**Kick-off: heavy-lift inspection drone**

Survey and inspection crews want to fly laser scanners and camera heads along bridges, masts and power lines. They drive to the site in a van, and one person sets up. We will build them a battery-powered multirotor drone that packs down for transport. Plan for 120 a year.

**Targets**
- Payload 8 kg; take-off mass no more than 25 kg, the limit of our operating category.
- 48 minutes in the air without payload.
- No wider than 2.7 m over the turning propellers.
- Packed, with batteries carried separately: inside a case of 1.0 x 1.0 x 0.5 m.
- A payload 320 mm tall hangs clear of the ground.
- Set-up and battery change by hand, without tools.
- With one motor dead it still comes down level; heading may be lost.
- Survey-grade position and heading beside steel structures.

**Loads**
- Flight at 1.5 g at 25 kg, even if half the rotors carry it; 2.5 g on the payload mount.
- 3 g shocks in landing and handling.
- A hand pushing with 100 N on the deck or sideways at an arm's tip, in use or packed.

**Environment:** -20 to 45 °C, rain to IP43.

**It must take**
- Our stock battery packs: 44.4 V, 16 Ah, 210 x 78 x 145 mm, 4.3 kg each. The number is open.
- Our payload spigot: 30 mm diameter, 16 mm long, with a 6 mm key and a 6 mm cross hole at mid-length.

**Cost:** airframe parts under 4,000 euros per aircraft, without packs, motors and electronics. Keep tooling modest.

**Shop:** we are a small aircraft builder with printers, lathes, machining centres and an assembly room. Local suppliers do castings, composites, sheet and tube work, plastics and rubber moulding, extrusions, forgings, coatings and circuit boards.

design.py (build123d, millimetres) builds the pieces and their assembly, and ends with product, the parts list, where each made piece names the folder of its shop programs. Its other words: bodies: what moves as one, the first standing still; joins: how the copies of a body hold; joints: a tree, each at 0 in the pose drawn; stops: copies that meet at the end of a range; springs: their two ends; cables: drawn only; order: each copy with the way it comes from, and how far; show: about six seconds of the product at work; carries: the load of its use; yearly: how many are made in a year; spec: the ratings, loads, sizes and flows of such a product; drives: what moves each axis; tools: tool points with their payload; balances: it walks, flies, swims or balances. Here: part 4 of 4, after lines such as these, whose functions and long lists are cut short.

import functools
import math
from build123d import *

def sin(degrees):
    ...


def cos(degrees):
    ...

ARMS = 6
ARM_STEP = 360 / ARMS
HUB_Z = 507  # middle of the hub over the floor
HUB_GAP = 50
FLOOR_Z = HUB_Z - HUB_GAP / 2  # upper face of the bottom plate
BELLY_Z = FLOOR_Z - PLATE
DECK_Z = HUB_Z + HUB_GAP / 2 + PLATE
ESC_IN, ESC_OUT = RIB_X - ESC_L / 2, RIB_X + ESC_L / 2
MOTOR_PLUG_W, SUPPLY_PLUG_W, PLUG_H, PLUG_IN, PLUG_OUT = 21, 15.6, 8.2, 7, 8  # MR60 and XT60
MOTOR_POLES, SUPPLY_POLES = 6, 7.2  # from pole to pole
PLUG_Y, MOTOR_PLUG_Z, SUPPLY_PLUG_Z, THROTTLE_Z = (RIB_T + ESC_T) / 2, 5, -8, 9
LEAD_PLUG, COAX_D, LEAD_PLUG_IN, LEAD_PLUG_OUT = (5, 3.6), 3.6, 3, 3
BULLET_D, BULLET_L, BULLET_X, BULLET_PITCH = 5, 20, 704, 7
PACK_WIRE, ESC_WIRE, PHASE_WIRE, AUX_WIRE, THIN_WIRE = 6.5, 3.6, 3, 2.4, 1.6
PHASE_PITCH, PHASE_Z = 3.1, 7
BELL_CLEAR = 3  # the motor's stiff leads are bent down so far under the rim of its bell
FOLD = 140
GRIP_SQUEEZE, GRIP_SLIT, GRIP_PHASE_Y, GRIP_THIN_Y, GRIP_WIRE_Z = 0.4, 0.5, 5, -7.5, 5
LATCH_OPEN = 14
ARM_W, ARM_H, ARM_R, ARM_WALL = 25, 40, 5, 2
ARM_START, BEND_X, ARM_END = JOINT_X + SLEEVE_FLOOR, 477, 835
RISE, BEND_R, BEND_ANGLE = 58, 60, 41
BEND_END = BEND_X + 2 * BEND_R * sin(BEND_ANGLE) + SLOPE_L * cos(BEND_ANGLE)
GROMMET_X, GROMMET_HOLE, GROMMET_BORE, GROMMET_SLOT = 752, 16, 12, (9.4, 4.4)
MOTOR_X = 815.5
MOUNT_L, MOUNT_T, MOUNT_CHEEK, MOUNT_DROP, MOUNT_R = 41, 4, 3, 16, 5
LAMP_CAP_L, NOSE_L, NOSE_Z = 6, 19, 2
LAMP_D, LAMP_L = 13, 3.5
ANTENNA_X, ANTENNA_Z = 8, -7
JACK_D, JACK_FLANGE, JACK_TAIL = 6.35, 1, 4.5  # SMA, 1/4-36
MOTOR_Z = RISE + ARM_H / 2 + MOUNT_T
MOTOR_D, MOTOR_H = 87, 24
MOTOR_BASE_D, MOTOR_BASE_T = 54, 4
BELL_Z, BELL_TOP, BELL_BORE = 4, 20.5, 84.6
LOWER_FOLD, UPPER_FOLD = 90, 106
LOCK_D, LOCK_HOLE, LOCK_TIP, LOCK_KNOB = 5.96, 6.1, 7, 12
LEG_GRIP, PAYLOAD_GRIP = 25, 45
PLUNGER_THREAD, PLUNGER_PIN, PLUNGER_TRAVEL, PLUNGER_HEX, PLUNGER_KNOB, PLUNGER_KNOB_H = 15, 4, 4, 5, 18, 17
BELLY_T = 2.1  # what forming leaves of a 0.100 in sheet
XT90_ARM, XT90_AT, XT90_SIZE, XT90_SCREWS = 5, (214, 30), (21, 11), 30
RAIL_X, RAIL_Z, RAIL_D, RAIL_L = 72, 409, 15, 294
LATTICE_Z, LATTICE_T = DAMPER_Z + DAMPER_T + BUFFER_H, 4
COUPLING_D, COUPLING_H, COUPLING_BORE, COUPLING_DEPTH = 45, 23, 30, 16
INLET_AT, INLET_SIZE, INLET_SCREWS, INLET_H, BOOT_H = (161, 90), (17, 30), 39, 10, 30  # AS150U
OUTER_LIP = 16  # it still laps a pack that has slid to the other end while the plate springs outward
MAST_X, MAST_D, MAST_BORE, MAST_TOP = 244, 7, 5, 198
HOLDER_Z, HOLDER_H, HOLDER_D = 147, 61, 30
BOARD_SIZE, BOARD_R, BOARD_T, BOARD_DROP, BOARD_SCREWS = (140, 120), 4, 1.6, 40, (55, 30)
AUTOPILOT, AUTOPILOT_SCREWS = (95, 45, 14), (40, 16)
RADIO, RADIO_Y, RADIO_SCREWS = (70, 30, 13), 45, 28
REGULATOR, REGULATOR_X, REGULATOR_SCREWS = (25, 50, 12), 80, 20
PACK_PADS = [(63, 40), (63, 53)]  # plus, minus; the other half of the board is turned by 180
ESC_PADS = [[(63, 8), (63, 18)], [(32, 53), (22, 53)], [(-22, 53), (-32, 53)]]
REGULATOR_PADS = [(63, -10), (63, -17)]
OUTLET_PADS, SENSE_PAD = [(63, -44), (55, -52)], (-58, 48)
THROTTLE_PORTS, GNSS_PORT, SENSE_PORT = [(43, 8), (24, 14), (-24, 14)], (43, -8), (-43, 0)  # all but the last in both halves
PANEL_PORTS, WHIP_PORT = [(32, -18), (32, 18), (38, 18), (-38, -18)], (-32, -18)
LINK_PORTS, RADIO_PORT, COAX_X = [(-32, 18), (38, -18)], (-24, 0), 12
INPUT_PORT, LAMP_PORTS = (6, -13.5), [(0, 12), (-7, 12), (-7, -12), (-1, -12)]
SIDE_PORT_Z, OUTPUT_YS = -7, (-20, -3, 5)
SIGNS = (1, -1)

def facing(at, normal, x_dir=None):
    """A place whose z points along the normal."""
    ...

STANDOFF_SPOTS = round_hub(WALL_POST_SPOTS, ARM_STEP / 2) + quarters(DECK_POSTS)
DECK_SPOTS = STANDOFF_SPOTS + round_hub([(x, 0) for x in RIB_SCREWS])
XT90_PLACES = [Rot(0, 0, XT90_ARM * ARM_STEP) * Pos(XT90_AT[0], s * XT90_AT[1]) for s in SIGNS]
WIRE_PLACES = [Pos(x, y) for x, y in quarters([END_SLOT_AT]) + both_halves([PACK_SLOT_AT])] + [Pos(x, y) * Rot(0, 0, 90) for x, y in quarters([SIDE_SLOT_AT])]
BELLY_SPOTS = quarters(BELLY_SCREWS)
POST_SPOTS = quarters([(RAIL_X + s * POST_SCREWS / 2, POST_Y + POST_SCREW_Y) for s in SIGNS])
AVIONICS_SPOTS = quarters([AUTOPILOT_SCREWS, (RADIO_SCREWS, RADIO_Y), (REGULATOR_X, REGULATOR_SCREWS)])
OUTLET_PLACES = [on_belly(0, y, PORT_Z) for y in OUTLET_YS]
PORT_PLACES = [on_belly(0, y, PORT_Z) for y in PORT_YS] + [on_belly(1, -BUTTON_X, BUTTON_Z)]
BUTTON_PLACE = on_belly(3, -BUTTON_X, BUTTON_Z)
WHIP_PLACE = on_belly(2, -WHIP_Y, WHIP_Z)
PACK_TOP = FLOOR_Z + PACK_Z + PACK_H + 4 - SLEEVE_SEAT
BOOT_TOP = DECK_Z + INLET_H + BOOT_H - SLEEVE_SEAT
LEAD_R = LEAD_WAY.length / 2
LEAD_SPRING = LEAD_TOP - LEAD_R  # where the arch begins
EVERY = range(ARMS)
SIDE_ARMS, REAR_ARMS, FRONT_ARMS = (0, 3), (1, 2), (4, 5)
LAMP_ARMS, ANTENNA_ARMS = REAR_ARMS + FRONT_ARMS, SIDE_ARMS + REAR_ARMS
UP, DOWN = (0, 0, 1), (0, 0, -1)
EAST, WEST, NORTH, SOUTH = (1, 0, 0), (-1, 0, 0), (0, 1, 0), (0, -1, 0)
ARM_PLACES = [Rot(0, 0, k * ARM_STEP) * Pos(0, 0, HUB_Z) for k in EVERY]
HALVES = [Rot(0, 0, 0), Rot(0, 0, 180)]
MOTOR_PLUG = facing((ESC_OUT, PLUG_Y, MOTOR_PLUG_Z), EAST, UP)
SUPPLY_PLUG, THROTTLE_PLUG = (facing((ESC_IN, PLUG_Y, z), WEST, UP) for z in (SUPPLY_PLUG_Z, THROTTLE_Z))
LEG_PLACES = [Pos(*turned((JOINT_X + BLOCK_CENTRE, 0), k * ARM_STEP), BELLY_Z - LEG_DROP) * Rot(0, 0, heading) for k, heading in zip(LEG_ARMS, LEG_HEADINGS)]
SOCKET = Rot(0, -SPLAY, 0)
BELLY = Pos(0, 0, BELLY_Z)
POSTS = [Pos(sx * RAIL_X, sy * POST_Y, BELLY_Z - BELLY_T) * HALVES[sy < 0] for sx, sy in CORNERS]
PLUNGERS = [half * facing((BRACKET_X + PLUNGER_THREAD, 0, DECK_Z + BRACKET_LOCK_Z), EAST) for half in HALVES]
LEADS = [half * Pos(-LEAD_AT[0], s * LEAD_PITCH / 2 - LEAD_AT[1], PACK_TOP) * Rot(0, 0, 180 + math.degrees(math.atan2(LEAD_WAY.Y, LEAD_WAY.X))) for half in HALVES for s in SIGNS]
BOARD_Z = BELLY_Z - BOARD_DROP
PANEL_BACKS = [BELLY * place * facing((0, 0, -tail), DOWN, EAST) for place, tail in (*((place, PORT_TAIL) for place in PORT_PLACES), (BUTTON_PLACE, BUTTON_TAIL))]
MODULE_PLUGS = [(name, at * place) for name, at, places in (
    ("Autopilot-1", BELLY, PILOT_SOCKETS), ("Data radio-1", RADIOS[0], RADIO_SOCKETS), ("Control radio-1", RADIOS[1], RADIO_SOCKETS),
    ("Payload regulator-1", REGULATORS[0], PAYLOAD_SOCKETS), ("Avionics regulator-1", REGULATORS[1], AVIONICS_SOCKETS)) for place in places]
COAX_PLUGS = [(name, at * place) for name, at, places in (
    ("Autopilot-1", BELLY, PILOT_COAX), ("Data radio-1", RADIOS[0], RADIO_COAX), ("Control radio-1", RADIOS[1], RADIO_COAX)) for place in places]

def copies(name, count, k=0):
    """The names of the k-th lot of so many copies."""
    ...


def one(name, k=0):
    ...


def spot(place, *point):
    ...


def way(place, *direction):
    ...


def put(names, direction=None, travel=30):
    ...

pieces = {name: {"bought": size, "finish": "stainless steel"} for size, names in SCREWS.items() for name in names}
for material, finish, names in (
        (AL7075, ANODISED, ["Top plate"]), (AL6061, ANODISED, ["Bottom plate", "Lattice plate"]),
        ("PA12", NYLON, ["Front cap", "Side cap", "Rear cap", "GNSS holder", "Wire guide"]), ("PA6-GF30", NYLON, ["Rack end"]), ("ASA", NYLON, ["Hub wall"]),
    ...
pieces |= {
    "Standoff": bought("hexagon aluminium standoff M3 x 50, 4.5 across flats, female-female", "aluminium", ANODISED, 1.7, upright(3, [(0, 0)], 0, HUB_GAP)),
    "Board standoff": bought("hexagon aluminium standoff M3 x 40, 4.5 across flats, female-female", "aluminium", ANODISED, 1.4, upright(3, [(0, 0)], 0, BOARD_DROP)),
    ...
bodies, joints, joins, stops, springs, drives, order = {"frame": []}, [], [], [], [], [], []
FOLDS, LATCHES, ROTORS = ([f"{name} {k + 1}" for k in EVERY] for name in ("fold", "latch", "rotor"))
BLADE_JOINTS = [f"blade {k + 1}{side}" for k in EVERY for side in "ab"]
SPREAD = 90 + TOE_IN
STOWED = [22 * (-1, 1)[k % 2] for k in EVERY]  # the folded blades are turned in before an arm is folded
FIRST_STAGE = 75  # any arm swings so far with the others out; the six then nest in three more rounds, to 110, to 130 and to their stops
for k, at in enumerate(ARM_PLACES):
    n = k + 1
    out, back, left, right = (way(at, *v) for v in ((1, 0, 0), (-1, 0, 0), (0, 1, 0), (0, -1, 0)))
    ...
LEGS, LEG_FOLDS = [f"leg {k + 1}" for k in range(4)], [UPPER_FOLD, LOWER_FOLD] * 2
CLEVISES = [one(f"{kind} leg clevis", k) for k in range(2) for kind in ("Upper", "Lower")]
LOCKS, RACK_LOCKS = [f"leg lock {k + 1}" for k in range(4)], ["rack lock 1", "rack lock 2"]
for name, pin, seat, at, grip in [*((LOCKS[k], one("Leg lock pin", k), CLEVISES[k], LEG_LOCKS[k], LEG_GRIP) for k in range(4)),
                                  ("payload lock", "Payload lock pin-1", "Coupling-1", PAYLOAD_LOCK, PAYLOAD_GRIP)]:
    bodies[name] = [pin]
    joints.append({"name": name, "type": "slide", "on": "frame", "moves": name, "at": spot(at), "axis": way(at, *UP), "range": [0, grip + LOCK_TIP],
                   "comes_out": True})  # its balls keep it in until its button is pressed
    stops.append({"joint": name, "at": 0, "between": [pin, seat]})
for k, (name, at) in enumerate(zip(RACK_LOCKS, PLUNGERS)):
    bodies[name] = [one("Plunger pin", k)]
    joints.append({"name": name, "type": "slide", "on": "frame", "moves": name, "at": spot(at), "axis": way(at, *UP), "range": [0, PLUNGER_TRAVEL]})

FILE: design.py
for k, at in enumerate(LEG_PLACES):
    name, socket_, tube_, clevis_ = LEGS[k], one("Leg socket", k), one("Leg tube", k), CLEVISES[k]
    partner = {LOCKS[k - 1]: LEG_GRIP + LOCK_TIP, LEGS[k - 1]: UPPER_FOLD} if k % 2 else {}
    bodies[name] = [socket_, tube_, one("Foot", k), *copies("Socket screw", 2, k)]
    joints.append({"name": name, "type": "hinge", "on": "frame", "moves": name, "at": spot(at), "axis": way(at, 0, 1, 0), "range": [0, LEG_FOLDS[k]],
                   "after": {LOCKS[k]: LEG_GRIP + LOCK_TIP, **partner}, "holds_by": [one("Leg lock pin", k), socket_], "lifted": True})  # folded with the rack out, and held by the same pin in the second hole
    stops += [{"joint": name, "at": end, "between": [socket_, clevis_]} for end in (0, LEG_FOLDS[k])]
    joins += [[tube_, socket_, "clamp"], [one("Foot", k), tube_, "glue"]]
    along = way(at * SOCKET, *DOWN)
    order.append({"group": name, "steps": [put(socket_), put(tube_, along, 40), put(copies("Socket screw", 2, k), way(at, 0, -1, 0)), put(one("Foot", k), along, 50)]})

PACKS = [[one("Pack", k), *copies("Lead sleeve", 2, k), one("Pack plug", k)] for k in range(2)]
bodies["rack"] = [*copies("Rack end", 2), *copies("Pack pad", 8), *copies("Lid pad", 4), *copies("Tie rod", 2), *copies("Rod screw", 4), *PACKS[0], *PACKS[1]]  # the plugs are pulled by hand before the rack is lifted
joints.append({"name": "rack lift", "type": "slide", "on": "frame", "moves": "rack", "at": [0, 0, FLOOR_Z], "axis": UP, "range": [0, 110], "comes_out": True,
               "holds_by": ["Plunger pin-1", "Rack end-1"], "after": {name: PLUNGER_TRAVEL for name in RACK_LOCKS}})
stops.append({"joint": "rack lift", "at": 0, "between": ["Rack end-1", "Bottom plate-1"]})

PRESS_NUTS, SPOTS, STANDOFFS = len(BELLY_SPOTS + POST_SPOTS), len(DECK_SPOTS), len(STANDOFF_SPOTS)
joins += [[name, "Bottom plate-1", "press"] for name in copies("Press nut", PRESS_NUTS)]
joins += [[name, "Bottom plate-1", "glue"] for name in copies("Wire seal", len(WIRE_PLACES))] + [["Belly gasket-1", "Belly housing-1", "glue"]]
joins += [[name, "Belly housing-1", "glue"] for name in copies("Drain screen", 4) + copies("Payload outlet", 3)]  # the outlets' flanges are bedded in sealant
joins += [[one(pad, k), one("Rack end", k % 4 // 2), "glue"] for pad, count in (("Pack pad", 8), ("Lid pad", 4)) for k in range(count)]
PANEL_UNITS = [*copies("Data port", 3), "Arming button-1"]
joins += [[one(plug, k), unit, "press"] for plug, units in (("Module plug", MODULE_PLUGS), ("Coax plug", COAX_PLUGS)) for k, (unit, _) in enumerate(units)]
joins += [[one("Panel plug", k), unit, "press"] for k, unit in enumerate(PANEL_UNITS)]
joins += [[one(ring, k), one("Rail", k // 2), "clamp"] for ring in ("Rail hanger", "Rail clamp") for k in range(4)]
joins += [[one("Lead sleeve", k), one(end, k // 2), "glue"] for k in range(4) for end in ("Pack", "Pack plug")]  # the pack is sold with its sleeves held in both
joins += [[one(a, k), one(b, k), "glue"] for k in range(2) for a, b in (("Mast", "Mast base"), ("GNSS holder", "Mast"), ("GNSS head", "GNSS holder"))]

under_screws, avionics_screws = copies("Plate screw", SPOTS, 1), copies("Avionics screw", len(AVIONICS_SPOTS) + 8)


order += [
    {"group": "deck", "steps": [
        put("Top plate-1"), put(copies("Lock bracket", 2), UP), put(copies("Bracket screw", 4), DOWN),
        *[step for k, p in enumerate(PLUNGERS) for step in (put(one("Plunger nut", k), way(p, *UP)), put([one("Plunger body", k), one("Plunger pin", k)], way(p, *UP)))],
        put(copies("Mast base", 2), UP), put(copies("Mast nut", 2), DOWN)]},
    {"group": "belly", "steps": [
        put("Belly housing-1"), put("Belly gasket-1", UP), put(copies("Drain screen", 4), UP, 60),
        *[put(one("Payload outlet", k), way(p, *DOWN), 15) for k, p in enumerate(OUTLET_PLACES)], put(copies("Outlet screw", 6), way(OUTLET_PLACES[0], *UP)),
        *[put(one("Panel ring", k), way(p, *UP)) for k, p in enumerate(PORT_PLACES + [BUTTON_PLACE])],
        *[put(one("Data port", k), way(p, *UP)) for k, p in enumerate(PORT_PLACES)], put("Arming button-1", way(BUTTON_PLACE, *UP)), put("Antenna jack-5", way(WHIP_PLACE, *UP)),
        *[put(one("Panel nut", k), way(p, *DOWN), 15) for k, p in enumerate(PORT_PLACES + [BUTTON_PLACE])], put("Jack nut-5", way(WHIP_PLACE, *DOWN), 10),
        *[put(one("Panel plug", k), way(p, *UP), 10) for k, p in enumerate(PANEL_BACKS)]]},
    *[{"group": f"rack end {k + 1}", "steps": [put(one("Rack end", k)), *[put(copies(pad, 2, lot), side, 10) for pad, lot in (("Pack pad", k), ("Pack pad", k + 2), ("Lid pad", k))]]}
      for k, side in enumerate((WEST, EAST))],
    {"group": "carrier", "steps": [
        put("Lattice plate-1"), put("Coupling-1", DOWN), put("Coupling cap-1", UP), put(copies("Coupling screw", 4), UP), put("Payload lock pin-1", NORTH, 60), put(copies("Buffer", 8), DOWN),
        put(copies("Lattice screw", 8), UP), put(copies("Damper plate", 4), DOWN), put(copies("Buffer screw", 8), DOWN), put(copies("Rail clamp", 4), UP), put(copies("Damper screw", 8), DOWN)]},
    {"group": "rack", "steps": [
        put(PACKS[0]), put(PACKS[1], NORTH), {"put": ["@rack end 1"], "path": [[OUTER_LIP + 1, 0, 0], [0, 0, -170]]}, put("Tie rod-1", DOWN, 40), put("Tie rod-2", UP, 170),
        put(copies("Rod screw", 2), EAST, 60), {"put": ["@rack end 2"], "path": [[-OUTER_LIP - 1, 0, 0], [0, 0, -170]]}, put(copies("Rod screw", 2, 1), WEST, 60)]},
    put("Bottom plate-1"), put(copies("Press nut", PRESS_NUTS), UP), put(copies("Power outlet", 2), UP), put(copies("Connector screw", 4), DOWN),
    *[step for k in range(STANDOFFS) for step in (put(one("Standoff", k), UP), put(under_screws[k], DOWN))],
    *[step for k in EVERY for step in (put(f"@rib {k + 1}", UP, 60), put(under_screws[STANDOFFS:][4 * k:4 * k + 4], DOWN))], put(copies("Hub wall", ARMS), UP, 60),
    put([f"@block {k + 1}" for k in EVERY], UP, 60), put(copies("Block screw", 8, 3), DOWN), put(CLEVISES, DOWN), put(copies("Clevis screw", 16), DOWN),
    put(["Autopilot-1", "Data radio-1", "Control radio-1", "Payload regulator-1", "Avionics regulator-1", *copies("Board standoff", 4)], DOWN, 50), put(avionics_screws[:-4], UP),
    *[{"put": [one(name, k)], "path": [way(p, 0, 0, LEAD_PLUG_IN + 1), [0, 0, -BOARD_DROP]]} for name, plugs in (("Module plug", MODULE_PLUGS), ("Coax plug", COAX_PLUGS)) for k, (_, p) in enumerate(plugs)],
    put("Distribution board-1", DOWN), put(avionics_screws[-4:], DOWN),
    *[step for k, at in enumerate(ARM_PLACES) for step in (
        put(f"@boom {k + 1}", way(at, *NORTH), 60), put(copies("Hinge disc spring", 2, k), way(at, *SOUTH), 25), put(one("Hinge pin", k), UP, 55), put(one("Hinge screw", ARMS + k), DOWN))],
    *[{"put": [one(name, k)], "path": [way(at * place, 0, 0, PLUG_IN + 1), [0, 0, HUB_GAP]]}
      for k, at in enumerate(ARM_PLACES) for name, place in (("Motor plug", MOTOR_PLUG), ("Supply plug", SUPPLY_PLUG), ("Throttle plug", THROTTLE_PLUG))],
    {"put": copies("Wire seal", len(WIRE_PLACES)), "in_place": "poured"}, put(copies("Pack socket", 2), UP),  # the sockets stand on their stiff leads; the deck goes over them, and comes off without them
    put("@deck", UP, 120), put(copies("Connector screw", 4, 1) + copies("Plate screw", SPOTS) + copies("Block screw", 24) + copies("Hinge screw", ARMS), UP),
    put(copies("Mast", 2), UP, 40), put(copies("GNSS holder", 2), UP, 70), put(copies("GNSS head", 2), UP),
    put("@belly", DOWN, 60), put(copies("Belly screw", len(BELLY_SPOTS)), DOWN), put("Whip antenna-1", way(WHIP_PLACE, *UP)), put(copies("Rail post", 4), DOWN, 60), put(copies("Post screw", 8), DOWN, 60),
    *[step for k, p in enumerate(POSTS) for step in (put(one("Rail hanger", k), way(p, *NORTH)), put(copies("Hanger screw", 2, k), way(p, *NORTH)))],
    put("@carrier", DOWN, 80), put(copies("Rail", 2), SOUTH, RAIL_L), *[put(copies("Pinch screw", 2, k), (EAST, WEST)[k % 2]) for k in range(4)],
    *[step for k, p in enumerate(LEG_PLACES) for step in (
        put(f"@leg {k + 1}", DOWN, 40), put(one("Leg pin", k), way(p, *NORTH)), put(one("Leg pin screw", 2 * k), way(p, *NORTH), 10), put(one("Leg pin screw", 2 * k + 1), way(p, *SOUTH), 10),
        put(one("Leg lock pin", k), way(p, *SOUTH), 35))],
    put(copies("Propeller hub", ARMS), UP), put(copies("Propeller screw", 4 * ARMS), UP), put([name for k in EVERY for name in copies("Blade washer", 2, 2 * k)], UP),
    put(copies("Blade CCW", ARMS) + copies("Blade CW", ARMS), UP), put([name for k in EVERY for name in copies("Blade washer", 2, 2 * k + 1)], UP),
    put(copies("Blade disc spring", 2 * ARMS), UP), put(copies("Propeller cap", ARMS), UP), put(copies("Blade screw", 2 * ARMS), UP), put(copies("Propeller cap screw", 2 * ARMS), UP),
    {**put("@rack", UP, 200), "aside": {one("Plunger pin", k): way(p, 0, 0, PLUNGER_TRAVEL) for k, p in enumerate(PLUNGERS)}}]


def lay(d, finish, *points):
    """A cable along (body, point) corners, each rounded to three and a quarter diameters."""
    through = [(points[0][0], points[0][1], points[1][1] - points[0][1])]
    for (_, a), (body, b), (_, c) in zip(points, points[1:], points[2:]):
        before, after = (b - a).normalized(), (c - b).normalized()
        reach = max(3.25 * d * math.tan(math.radians(before.get_angle(after) / 2)), 1)
        through += [(body, b - before * reach, before), (body, b + after * reach, after)]
    through.append((points[-1][0], points[-1][1], points[-1][1] - points[-2][1]))
    return {"d": d, "finish": finish, "through": [[body, [round(v, 2) for v in at], [round(v, 4) for v in heading.normalized()]] for body, at, heading in through]}


def via(place, *points, body="frame"):
    return [(body, (place * Pos(*point)).position) for point in points]


def along_arm(y, z, aside=0):
    """The corners of a wire inside an arm's two bends."""
    lead = BEND_R * math.tan(math.radians(BEND_ANGLE / 2))
    shift = z * math.tan(math.radians(BEND_ANGLE / 2))
    return [(ARM_START, y, z), (BEND_X + lead - shift, y + aside, z), (BEND_END - lead - shift, y + aside, RISE + z)]


def phase_loop(y):
    """From the grip through a slack bight between the hinge block's jaws."""
    low = (0.7 * y - 17, -13 - 0.7 * y)
    return [(325, GRIP_PHASE_Y + y, GRIP_WIRE_Z), (325, *low), (344.5, *low), (344.5, y, PHASE_Z)]


def thin_loop(y):
    """The same for a lamp's or an antenna's lead."""
    return [(280, y, -7), (300, y, GRIP_WIRE_Z), (320.5, y, GRIP_WIRE_Z), (320.5, y + 20, -13), (331, y + 20, -13), (331, y + 7, -7)]


def wave(y, z, swing):
    """35 mm more slack lies in the arm. A fold draws 12 of it; it also lets the phase connectors be pulled out through the grommet's hole."""
    return [(590 + 25 * k, y, RISE + high) for k, high in enumerate((z, -swing, swing, -swing, z))]


# Rail            source                          feeds
# 44.4 V, 90 A    two packs, each by two 8 AWG    six speed controllers by 12 AWG pairs; each drives its motor (40 A peak)
#  (260 A peak)   leads and an AS150U socket      by three 14 AWG phase wires, and needs no encoder or brake
# 44.4 V, 16 A    board, fuse F1                  both XT90 outlets
# 44.4 V, 5 A     board, fuses F2 and F3          one regulator each
# 5.3, 12, 24 V   payload regulator, 120 W        the three XT30 outlets; the four lamps (12 V, limited to 0.5 A); the autopilot's second input (5.3 V)
# 12 V, 2 A       avionics regulator              both radios, through the autopilot's carrier, which falls back on the payload regulator's 12 V
# 5.3 V, 3 A      avionics regulator              the autopilot's first input; from it both GNSS heads (CAN) and the arming button
# At full throttle each pack and its socket carry 130 A. A short draws up to 1700 A; F1 breaks 20 kA, F2 and F3, behind their thin leads, 1500 A.
# The autopilot sends each controller its throttle and reads its current by one signal lead; it reads the bus voltage from the board.
# Each pack's own protection board guards it and the unfused motor branches against a short.
# The arming button cuts all six throttle outputs; pulling both pack plugs isolates the aircraft.
# The data radio has the side antennas, the control radio the rear ones, the ADS-B receiver the whip.
# The board's leads are soldered and varnished on the bench. Lamps and GNSS heads come with their leads, whose contacts go into their plugs after threading.
POLES, SHEATH = ("red rubber", "black rubber"), "black rubber"
HUB = Pos(0, 0, HUB_Z)
PAD_Z, UNDER_Z = BOARD_Z - HUB_Z, BELLY_Z - HUB_Z
PILOT_Z, RADIO_Z, REGULATOR_Z = (UNDER_Z - size[2] - LEAD_PLUG_OUT for size in (AUTOPILOT, RADIO, REGULATOR))
WIRE_TOP = RISE + ARM_H / 2 + MOUNT_T + MOTOR_BASE_T / 2
WIRE_DIP = MOTOR_Z + BELL_Z - BELL_CLEAR - PHASE_WIRE / 2


def trunk(k, lane):
    """From the belly through the bottom plate to the inner end of an arm's rib, in one of six lanes side by side."""
    half, step = HUB * HALVES[k // 3], 4.2 * lane
    if k % 3 == 0:
        return via(half, (102, 34.5 + step, -52), (134, 34.5 + step, -10), (152, 34.5 + step, -10))
    side = (1, -1)[k % 3 - 1]
    return via(half, (side * 30 - step + 10, 100, -52), (side * 30 - step + 10, 132, -11), (side * 30 - step + 10, 143, -11))


def to_rib(k, y, z):
    """On from the trunk, between the standoffs, to a place beside the rib."""
    clear = via(HUB * HALVES[k // 3], (58 - y / 2, 160 + y / 2, z)) if k % 3 == 1 and y > 0 else []
    return clear + via(ARM_PLACES[k], (178 if y < 0 or k % 3 != 1 else 197, y, z))


cables = []

for k, at in enumerate(ARM_PLACES):
    boom, half = f"arm {k + 1}", HUB * HALVES[k // 3]
    for lane, (pad, finish, s) in enumerate(zip(ESC_PADS[k % 3], POLES, SIGNS)):
        z = SUPPLY_PLUG_Z - s * SUPPLY_POLES / 2
        cables.append(lay(ESC_WIRE, finish, *via(half, (*pad, PAD_Z), (*pad, PAD_Z + 13)), *trunk(k, lane + 2), *to_rib(k, PLUG_Y, z), *via(at, (ESC_IN - PLUG_OUT, PLUG_Y, z))))
    start = THROTTLE_PORTS[k % 3]
    cables.append(lay(THIN_WIRE, SHEATH, *via(half, (*start, PILOT_Z), (*start, PILOT_Z - 6)), *trunk(k, 4), *to_rib(k, PLUG_Y, THROTTLE_Z), *via(at, (ESC_IN - LEAD_PLUG_OUT, PLUG_Y, THROTTLE_Z))))
    for pole in (-1, 0, 1):
        y, z, wide = pole * PHASE_PITCH, MOTOR_PLUG_Z + pole * MOTOR_POLES, pole * BULLET_PITCH
        cables.append(lay(PHASE_WIRE, SHEATH, *via(at, (ESC_OUT + PLUG_OUT, PLUG_Y, z), (295, PLUG_Y, z), (307.5, GRIP_PHASE_Y + y + (pole < 0) * 3, GRIP_WIRE_Z), *phase_loop(y)),
                          *via(at, *along_arm(y, PHASE_Z), *wave(y, PHASE_Z, 18), (BULLET_X - 3, wide, RISE + PHASE_Z), (BULLET_X + BULLET_L + 3, wide, RISE + PHASE_Z),
                               (GROMMET_X - 9, y, RISE + PHASE_Z), (GROMMET_X + 4, y, WIRE_TOP), (MOTOR_X - MOTOR_D / 2, y, WIRE_DIP),
                               (MOTOR_X - math.sqrt(MOTOR_BASE_D ** 2 / 4 - y * y), y, WIRE_TOP), body=boom)))
    if k in LAMP_ARMS:
        x, y = LAMP_PORTS[LAMP_ARMS.index(k)]
        source = (REGULATOR_X + x, y)
        end = [(ARM_END + 9, -2.2, RISE + 2), (ARM_END + 12, 0, RISE + NOSE_Z), (ARM_END + NOSE_L - LAMP_L, 0, RISE + NOSE_Z)] if k in REAR_ARMS else [(ARM_END - 4, 0, RISE), (ARM_END + LAMP_CAP_L - LAMP_L, 0, RISE)]
        cables.append(lay(THIN_WIRE, SHEATH, *via(HUB, (*source, REGULATOR_Z), (*source, REGULATOR_Z - 6), (source[0], 6 * y, REGULATOR_Z - 6)), *trunk(k, 0), *to_rib(k, -9, -7), *via(at, *thin_loop(-9)),
                          *via(at, *along_arm(-2.2, -7, -6), *wave(-8.2, -7, 15), (ARM_END - 45, -2.2, RISE - 7), (ARM_END - 20, -2.2, RISE + 1), *end, body=boom)))
    if k in ANTENNA_ARMS:
        side = 1 if cos(k * ARM_STEP) > 0 else -1
        source, low = (side * COAX_X, RADIO_Y if k in SIDE_ARMS else -RADIO_Y), RADIO_Z - 6
        across_ = [(side * 75, side * 38, low)] if k == 0 else [(-45, 14, low), (-75, -20, low)] if k == 3 else [(side * 36, -20, low), (side * 36, 70, low)]
        cables.append(lay(THIN_WIRE, SHEATH, *via(HUB, (*source, RADIO_Z), (*source, low), *across_), *trunk(k, 1), *to_rib(k, -6, -7), *via(at, *thin_loop(-6)),
                          *via(at, *along_arm(0, -7, -6), *wave(-6, -7, 15), (ARM_END - 45, 0, RISE - 7), (ARM_END - 20, 0, RISE + 3.2), (ARM_END + ANTENNA_X, 0, RISE + 3.2),
                               (ARM_END + ANTENNA_X, 0, RISE + ANTENNA_Z + JACK_TAIL), body=boom)))
    if k in SIDE_ARMS:
        cables.append(lay(AUX_WIRE, SHEATH, *via(half, (*GNSS_PORT, PILOT_Z), (*GNSS_PORT, PILOT_Z - 8.5), (102, -45, -52), (134, -45, -10), (152, -45, -10), (152, -85, -10), (172, -85, -10), (172, -45, -10),
                                                 (MAST_X, -22, 8.5), (MAST_X, 0, 8.5), (MAST_X, 0, DECK_Z + HOLDER_Z + HOLDER_H - HUB_Z))))

for at in LEADS:
    up, down = LEAD_SPRING - PACK_TOP, BOOT_TOP - PACK_TOP
    arch = [((LEAD_R * (1 - cos(a)), 0, up + LEAD_R * sin(a)), (sin(a), 0, cos(a))) for a in range(0, 181, 30)]
    cables.append({"d": PACK_WIRE, "finish": SHEATH, "through": [["rack", spot(at, *p), way(at, *v)] for p, v in [((0, 0, 0), UP), *arch, ((2 * LEAD_R, 0, down), DOWN)]]})
for half in HALVES:
    for s, pad, finish in zip((-1, 1), PACK_PADS, POLES):
        y = INLET_AT[1] + s * 5
        cables.append(lay(PACK_WIRE, finish, *via(HUB * half, (INLET_AT[0], y, DECK_Z - 8 - HUB_Z), (INLET_AT[0], y, 4), (123, y - 2, -26), (103, y - 14, -41), (*pad, PAD_Z + 24), (*pad, PAD_Z))))
    for s, pad, finish in zip(SIGNS, REGULATOR_PADS, POLES):
        plug_at = (REGULATOR_X + INPUT_PORT[0], INPUT_PORT[1] + s * THIN_WIRE / 2)
        cables.append(lay(THIN_WIRE, finish, *via(HUB * half, (*pad, PAD_Z), (*pad, PAD_Z + 8), (*plug_at, PAD_Z + 10), (*plug_at, REGULATOR_Z))))
for s, pad, finish in zip(SIGNS, OUTLET_PADS, POLES):
    inner = Pos(0, 0, FLOOR_Z + 4) * XT90_PLACES[1]
    cables.append(lay(AUX_WIRE, finish, *via(HUB, (*pad, PAD_Z), (*pad, PAD_Z + 10), (42.5 + 1.5 * s, -100, -52), (42.5 + 1.5 * s, -136, -4), (55 + 2 * s, -165, -4)), *via(inner, (-3 + 5.5 * s, 0, 14), (-3 + 5.5 * s, 0, 0))))
    cables.append(lay(AUX_WIRE, finish, *via(inner, (3 + 5.5 * s, 0, 0), (3 + 5.5 * s, 0, 36 + 1.5 * s)), *via(ARM_PLACES[XT90_ARM], (XT90_AT[0] + 32 + 3 * s, -16, 21), (XT90_AT[0] + 32 + 3 * s, 24, 21)),
                      *via(Pos(0, 0, FLOOR_Z + 4) * XT90_PLACES[0], (5.5 * s, 0, 30), (5.5 * s, 0, 0))))
# The belly's leads are long enough to plug and unplug them with the belly 60 mm down.
for place, y in zip(OUTLET_PLACES, OUTPUT_YS):
    start, far = REGULATOR_X + REGULATOR[0] / 2 + LEAD_PLUG_OUT, REGULATOR_X + REGULATOR[0]
    cables.append(lay(AUX_WIRE, SHEATH, *via(BELLY, (start, y, SIDE_PORT_Z), (far, y, SIDE_PORT_Z), (far, y, -26), (76, y, -26), (76, y, -43), (96, y, -43)), *via(BELLY * place, (0, 0, -17), (0, 0, -BELLY_T - 4))))
LONG_LOOP, SHORT_LOOP = [(38, -90, -24), (82, -90, -38), (82, -52, -38)], [(42, 70, -24), (-8, 70, -38), (-8, 88, -38)]
for start, back, loop in zip([*PANEL_PORTS, WHIP_PORT], [*(p * Pos(0, 0, LEAD_PLUG_OUT) for p in PANEL_BACKS), BELLY * WHIP_PLACE * facing((0, 0, -JACK_TAIL), DOWN)],
                             (LONG_LOOP, [(36, 90, -24), (82, 90, -38), (82, 36, -38)], SHORT_LOOP, [(-x, -y, z) for x, y, z in SHORT_LOOP], [(-x, y, z) for x, y, z in LONG_LOOP])):
    cables.append(lay(THIN_WIRE, SHEATH, *via(HUB, (*start, PILOT_Z), (*start, PILOT_Z - 7)), *via(BELLY, *loop), *via(back, (0, 0, 10), (0, 0, 0))))
for half, link in zip(HALVES, LINK_PORTS):
    cables.append(lay(AUX_WIRE, SHEATH, *via(BELLY * half, (REGULATOR_X - REGULATOR[0] / 2 - LEAD_PLUG_OUT, 0, SIDE_PORT_Z), (AUTOPILOT[0] / 2 + LEAD_PLUG_OUT, 0, SIDE_PORT_Z))))
    cables.append(lay(THIN_WIRE, SHEATH, *via(HUB, (*link, PILOT_Z), (*link, PILOT_Z - 6)), *via(HUB * half, (RADIO_PORT[0], RADIO_Y, PILOT_Z - 6), (RADIO_PORT[0], RADIO_Y, RADIO_Z))))
cables.append(lay(THIN_WIRE, SHEATH, *via(HUB, (*SENSE_PAD, PAD_Z), (*SENSE_PAD, PAD_Z + 10), (*SENSE_PORT, PAD_Z + 14), (*SENSE_PORT, PILOT_Z))))

product = {
    "name": "Folding heavy-lift inspection hexacopter",
    "yearly": 120,
    "pieces": pieces,
    "bodies": bodies,
    "joins": joins,
    "joints": joints,
    "stops": stops,
    "springs": springs,
    "drives": drives,
    "tools": [{"on": "Coupling-1", "at": [0, 0, LATTICE_Z - COUPLING_H], "payload_kg": 8}],
    "carries": [{"on": ["Coupling-1"], "newtons": 80}],
    "balances": True,
    "cables": cables,
    "order": order,
    "show": [
        {"move": dict.fromkeys(LATCHES, LATCH_OPEN) | dict.fromkeys(LOCKS, LEG_GRIP + LOCK_TIP) | dict(zip(ROTORS, STOWED)), "seconds": 0.3},
        {"move": dict.fromkeys(FOLDS, FIRST_STAGE) | dict.fromkeys(LEGS[::2], UPPER_FOLD), "seconds": 0.7},
        {"move": dict.fromkeys(FOLDS, FOLD) | dict.fromkeys(LEGS[1::2], LOWER_FOLD), "seconds": 0.7},
        {"move": dict.fromkeys(FOLDS, FIRST_STAGE) | dict.fromkeys(LEGS[1::2], 0), "seconds": 0.6},
        {"move": dict.fromkeys(FOLDS + LEGS[::2], 0), "seconds": 0.6},
        {"move": dict.fromkeys(LATCHES + LOCKS + ROTORS, 0), "seconds": 0.3},
        {"move": dict.fromkeys(BLADE_JOINTS, SPREAD), "seconds": 0.7},
        {"light": True, "seconds": 0.2},
        {"move": dict.fromkeys(ROTORS, 360), "seconds": 0.8},
        {"move": dict.fromkeys(ROTORS, 1800), "seconds": 2, "steady": True}],
    "spec": {"grams": 18100, "volts": 44.4, "run_hours": 0.8,
             "loads": [{"on": "Coupling-1", "newtons": 200, "way": DOWN}, {"on": "Motor mount-1", "newtons": 123, "way": UP}],  # the payload at 2.5 g; one of three arms at 1.5 g
             "ip": 43},  # holds for the cased units and the belly, with its gasket, potted wires and screened drains; the hub round them is vented
}
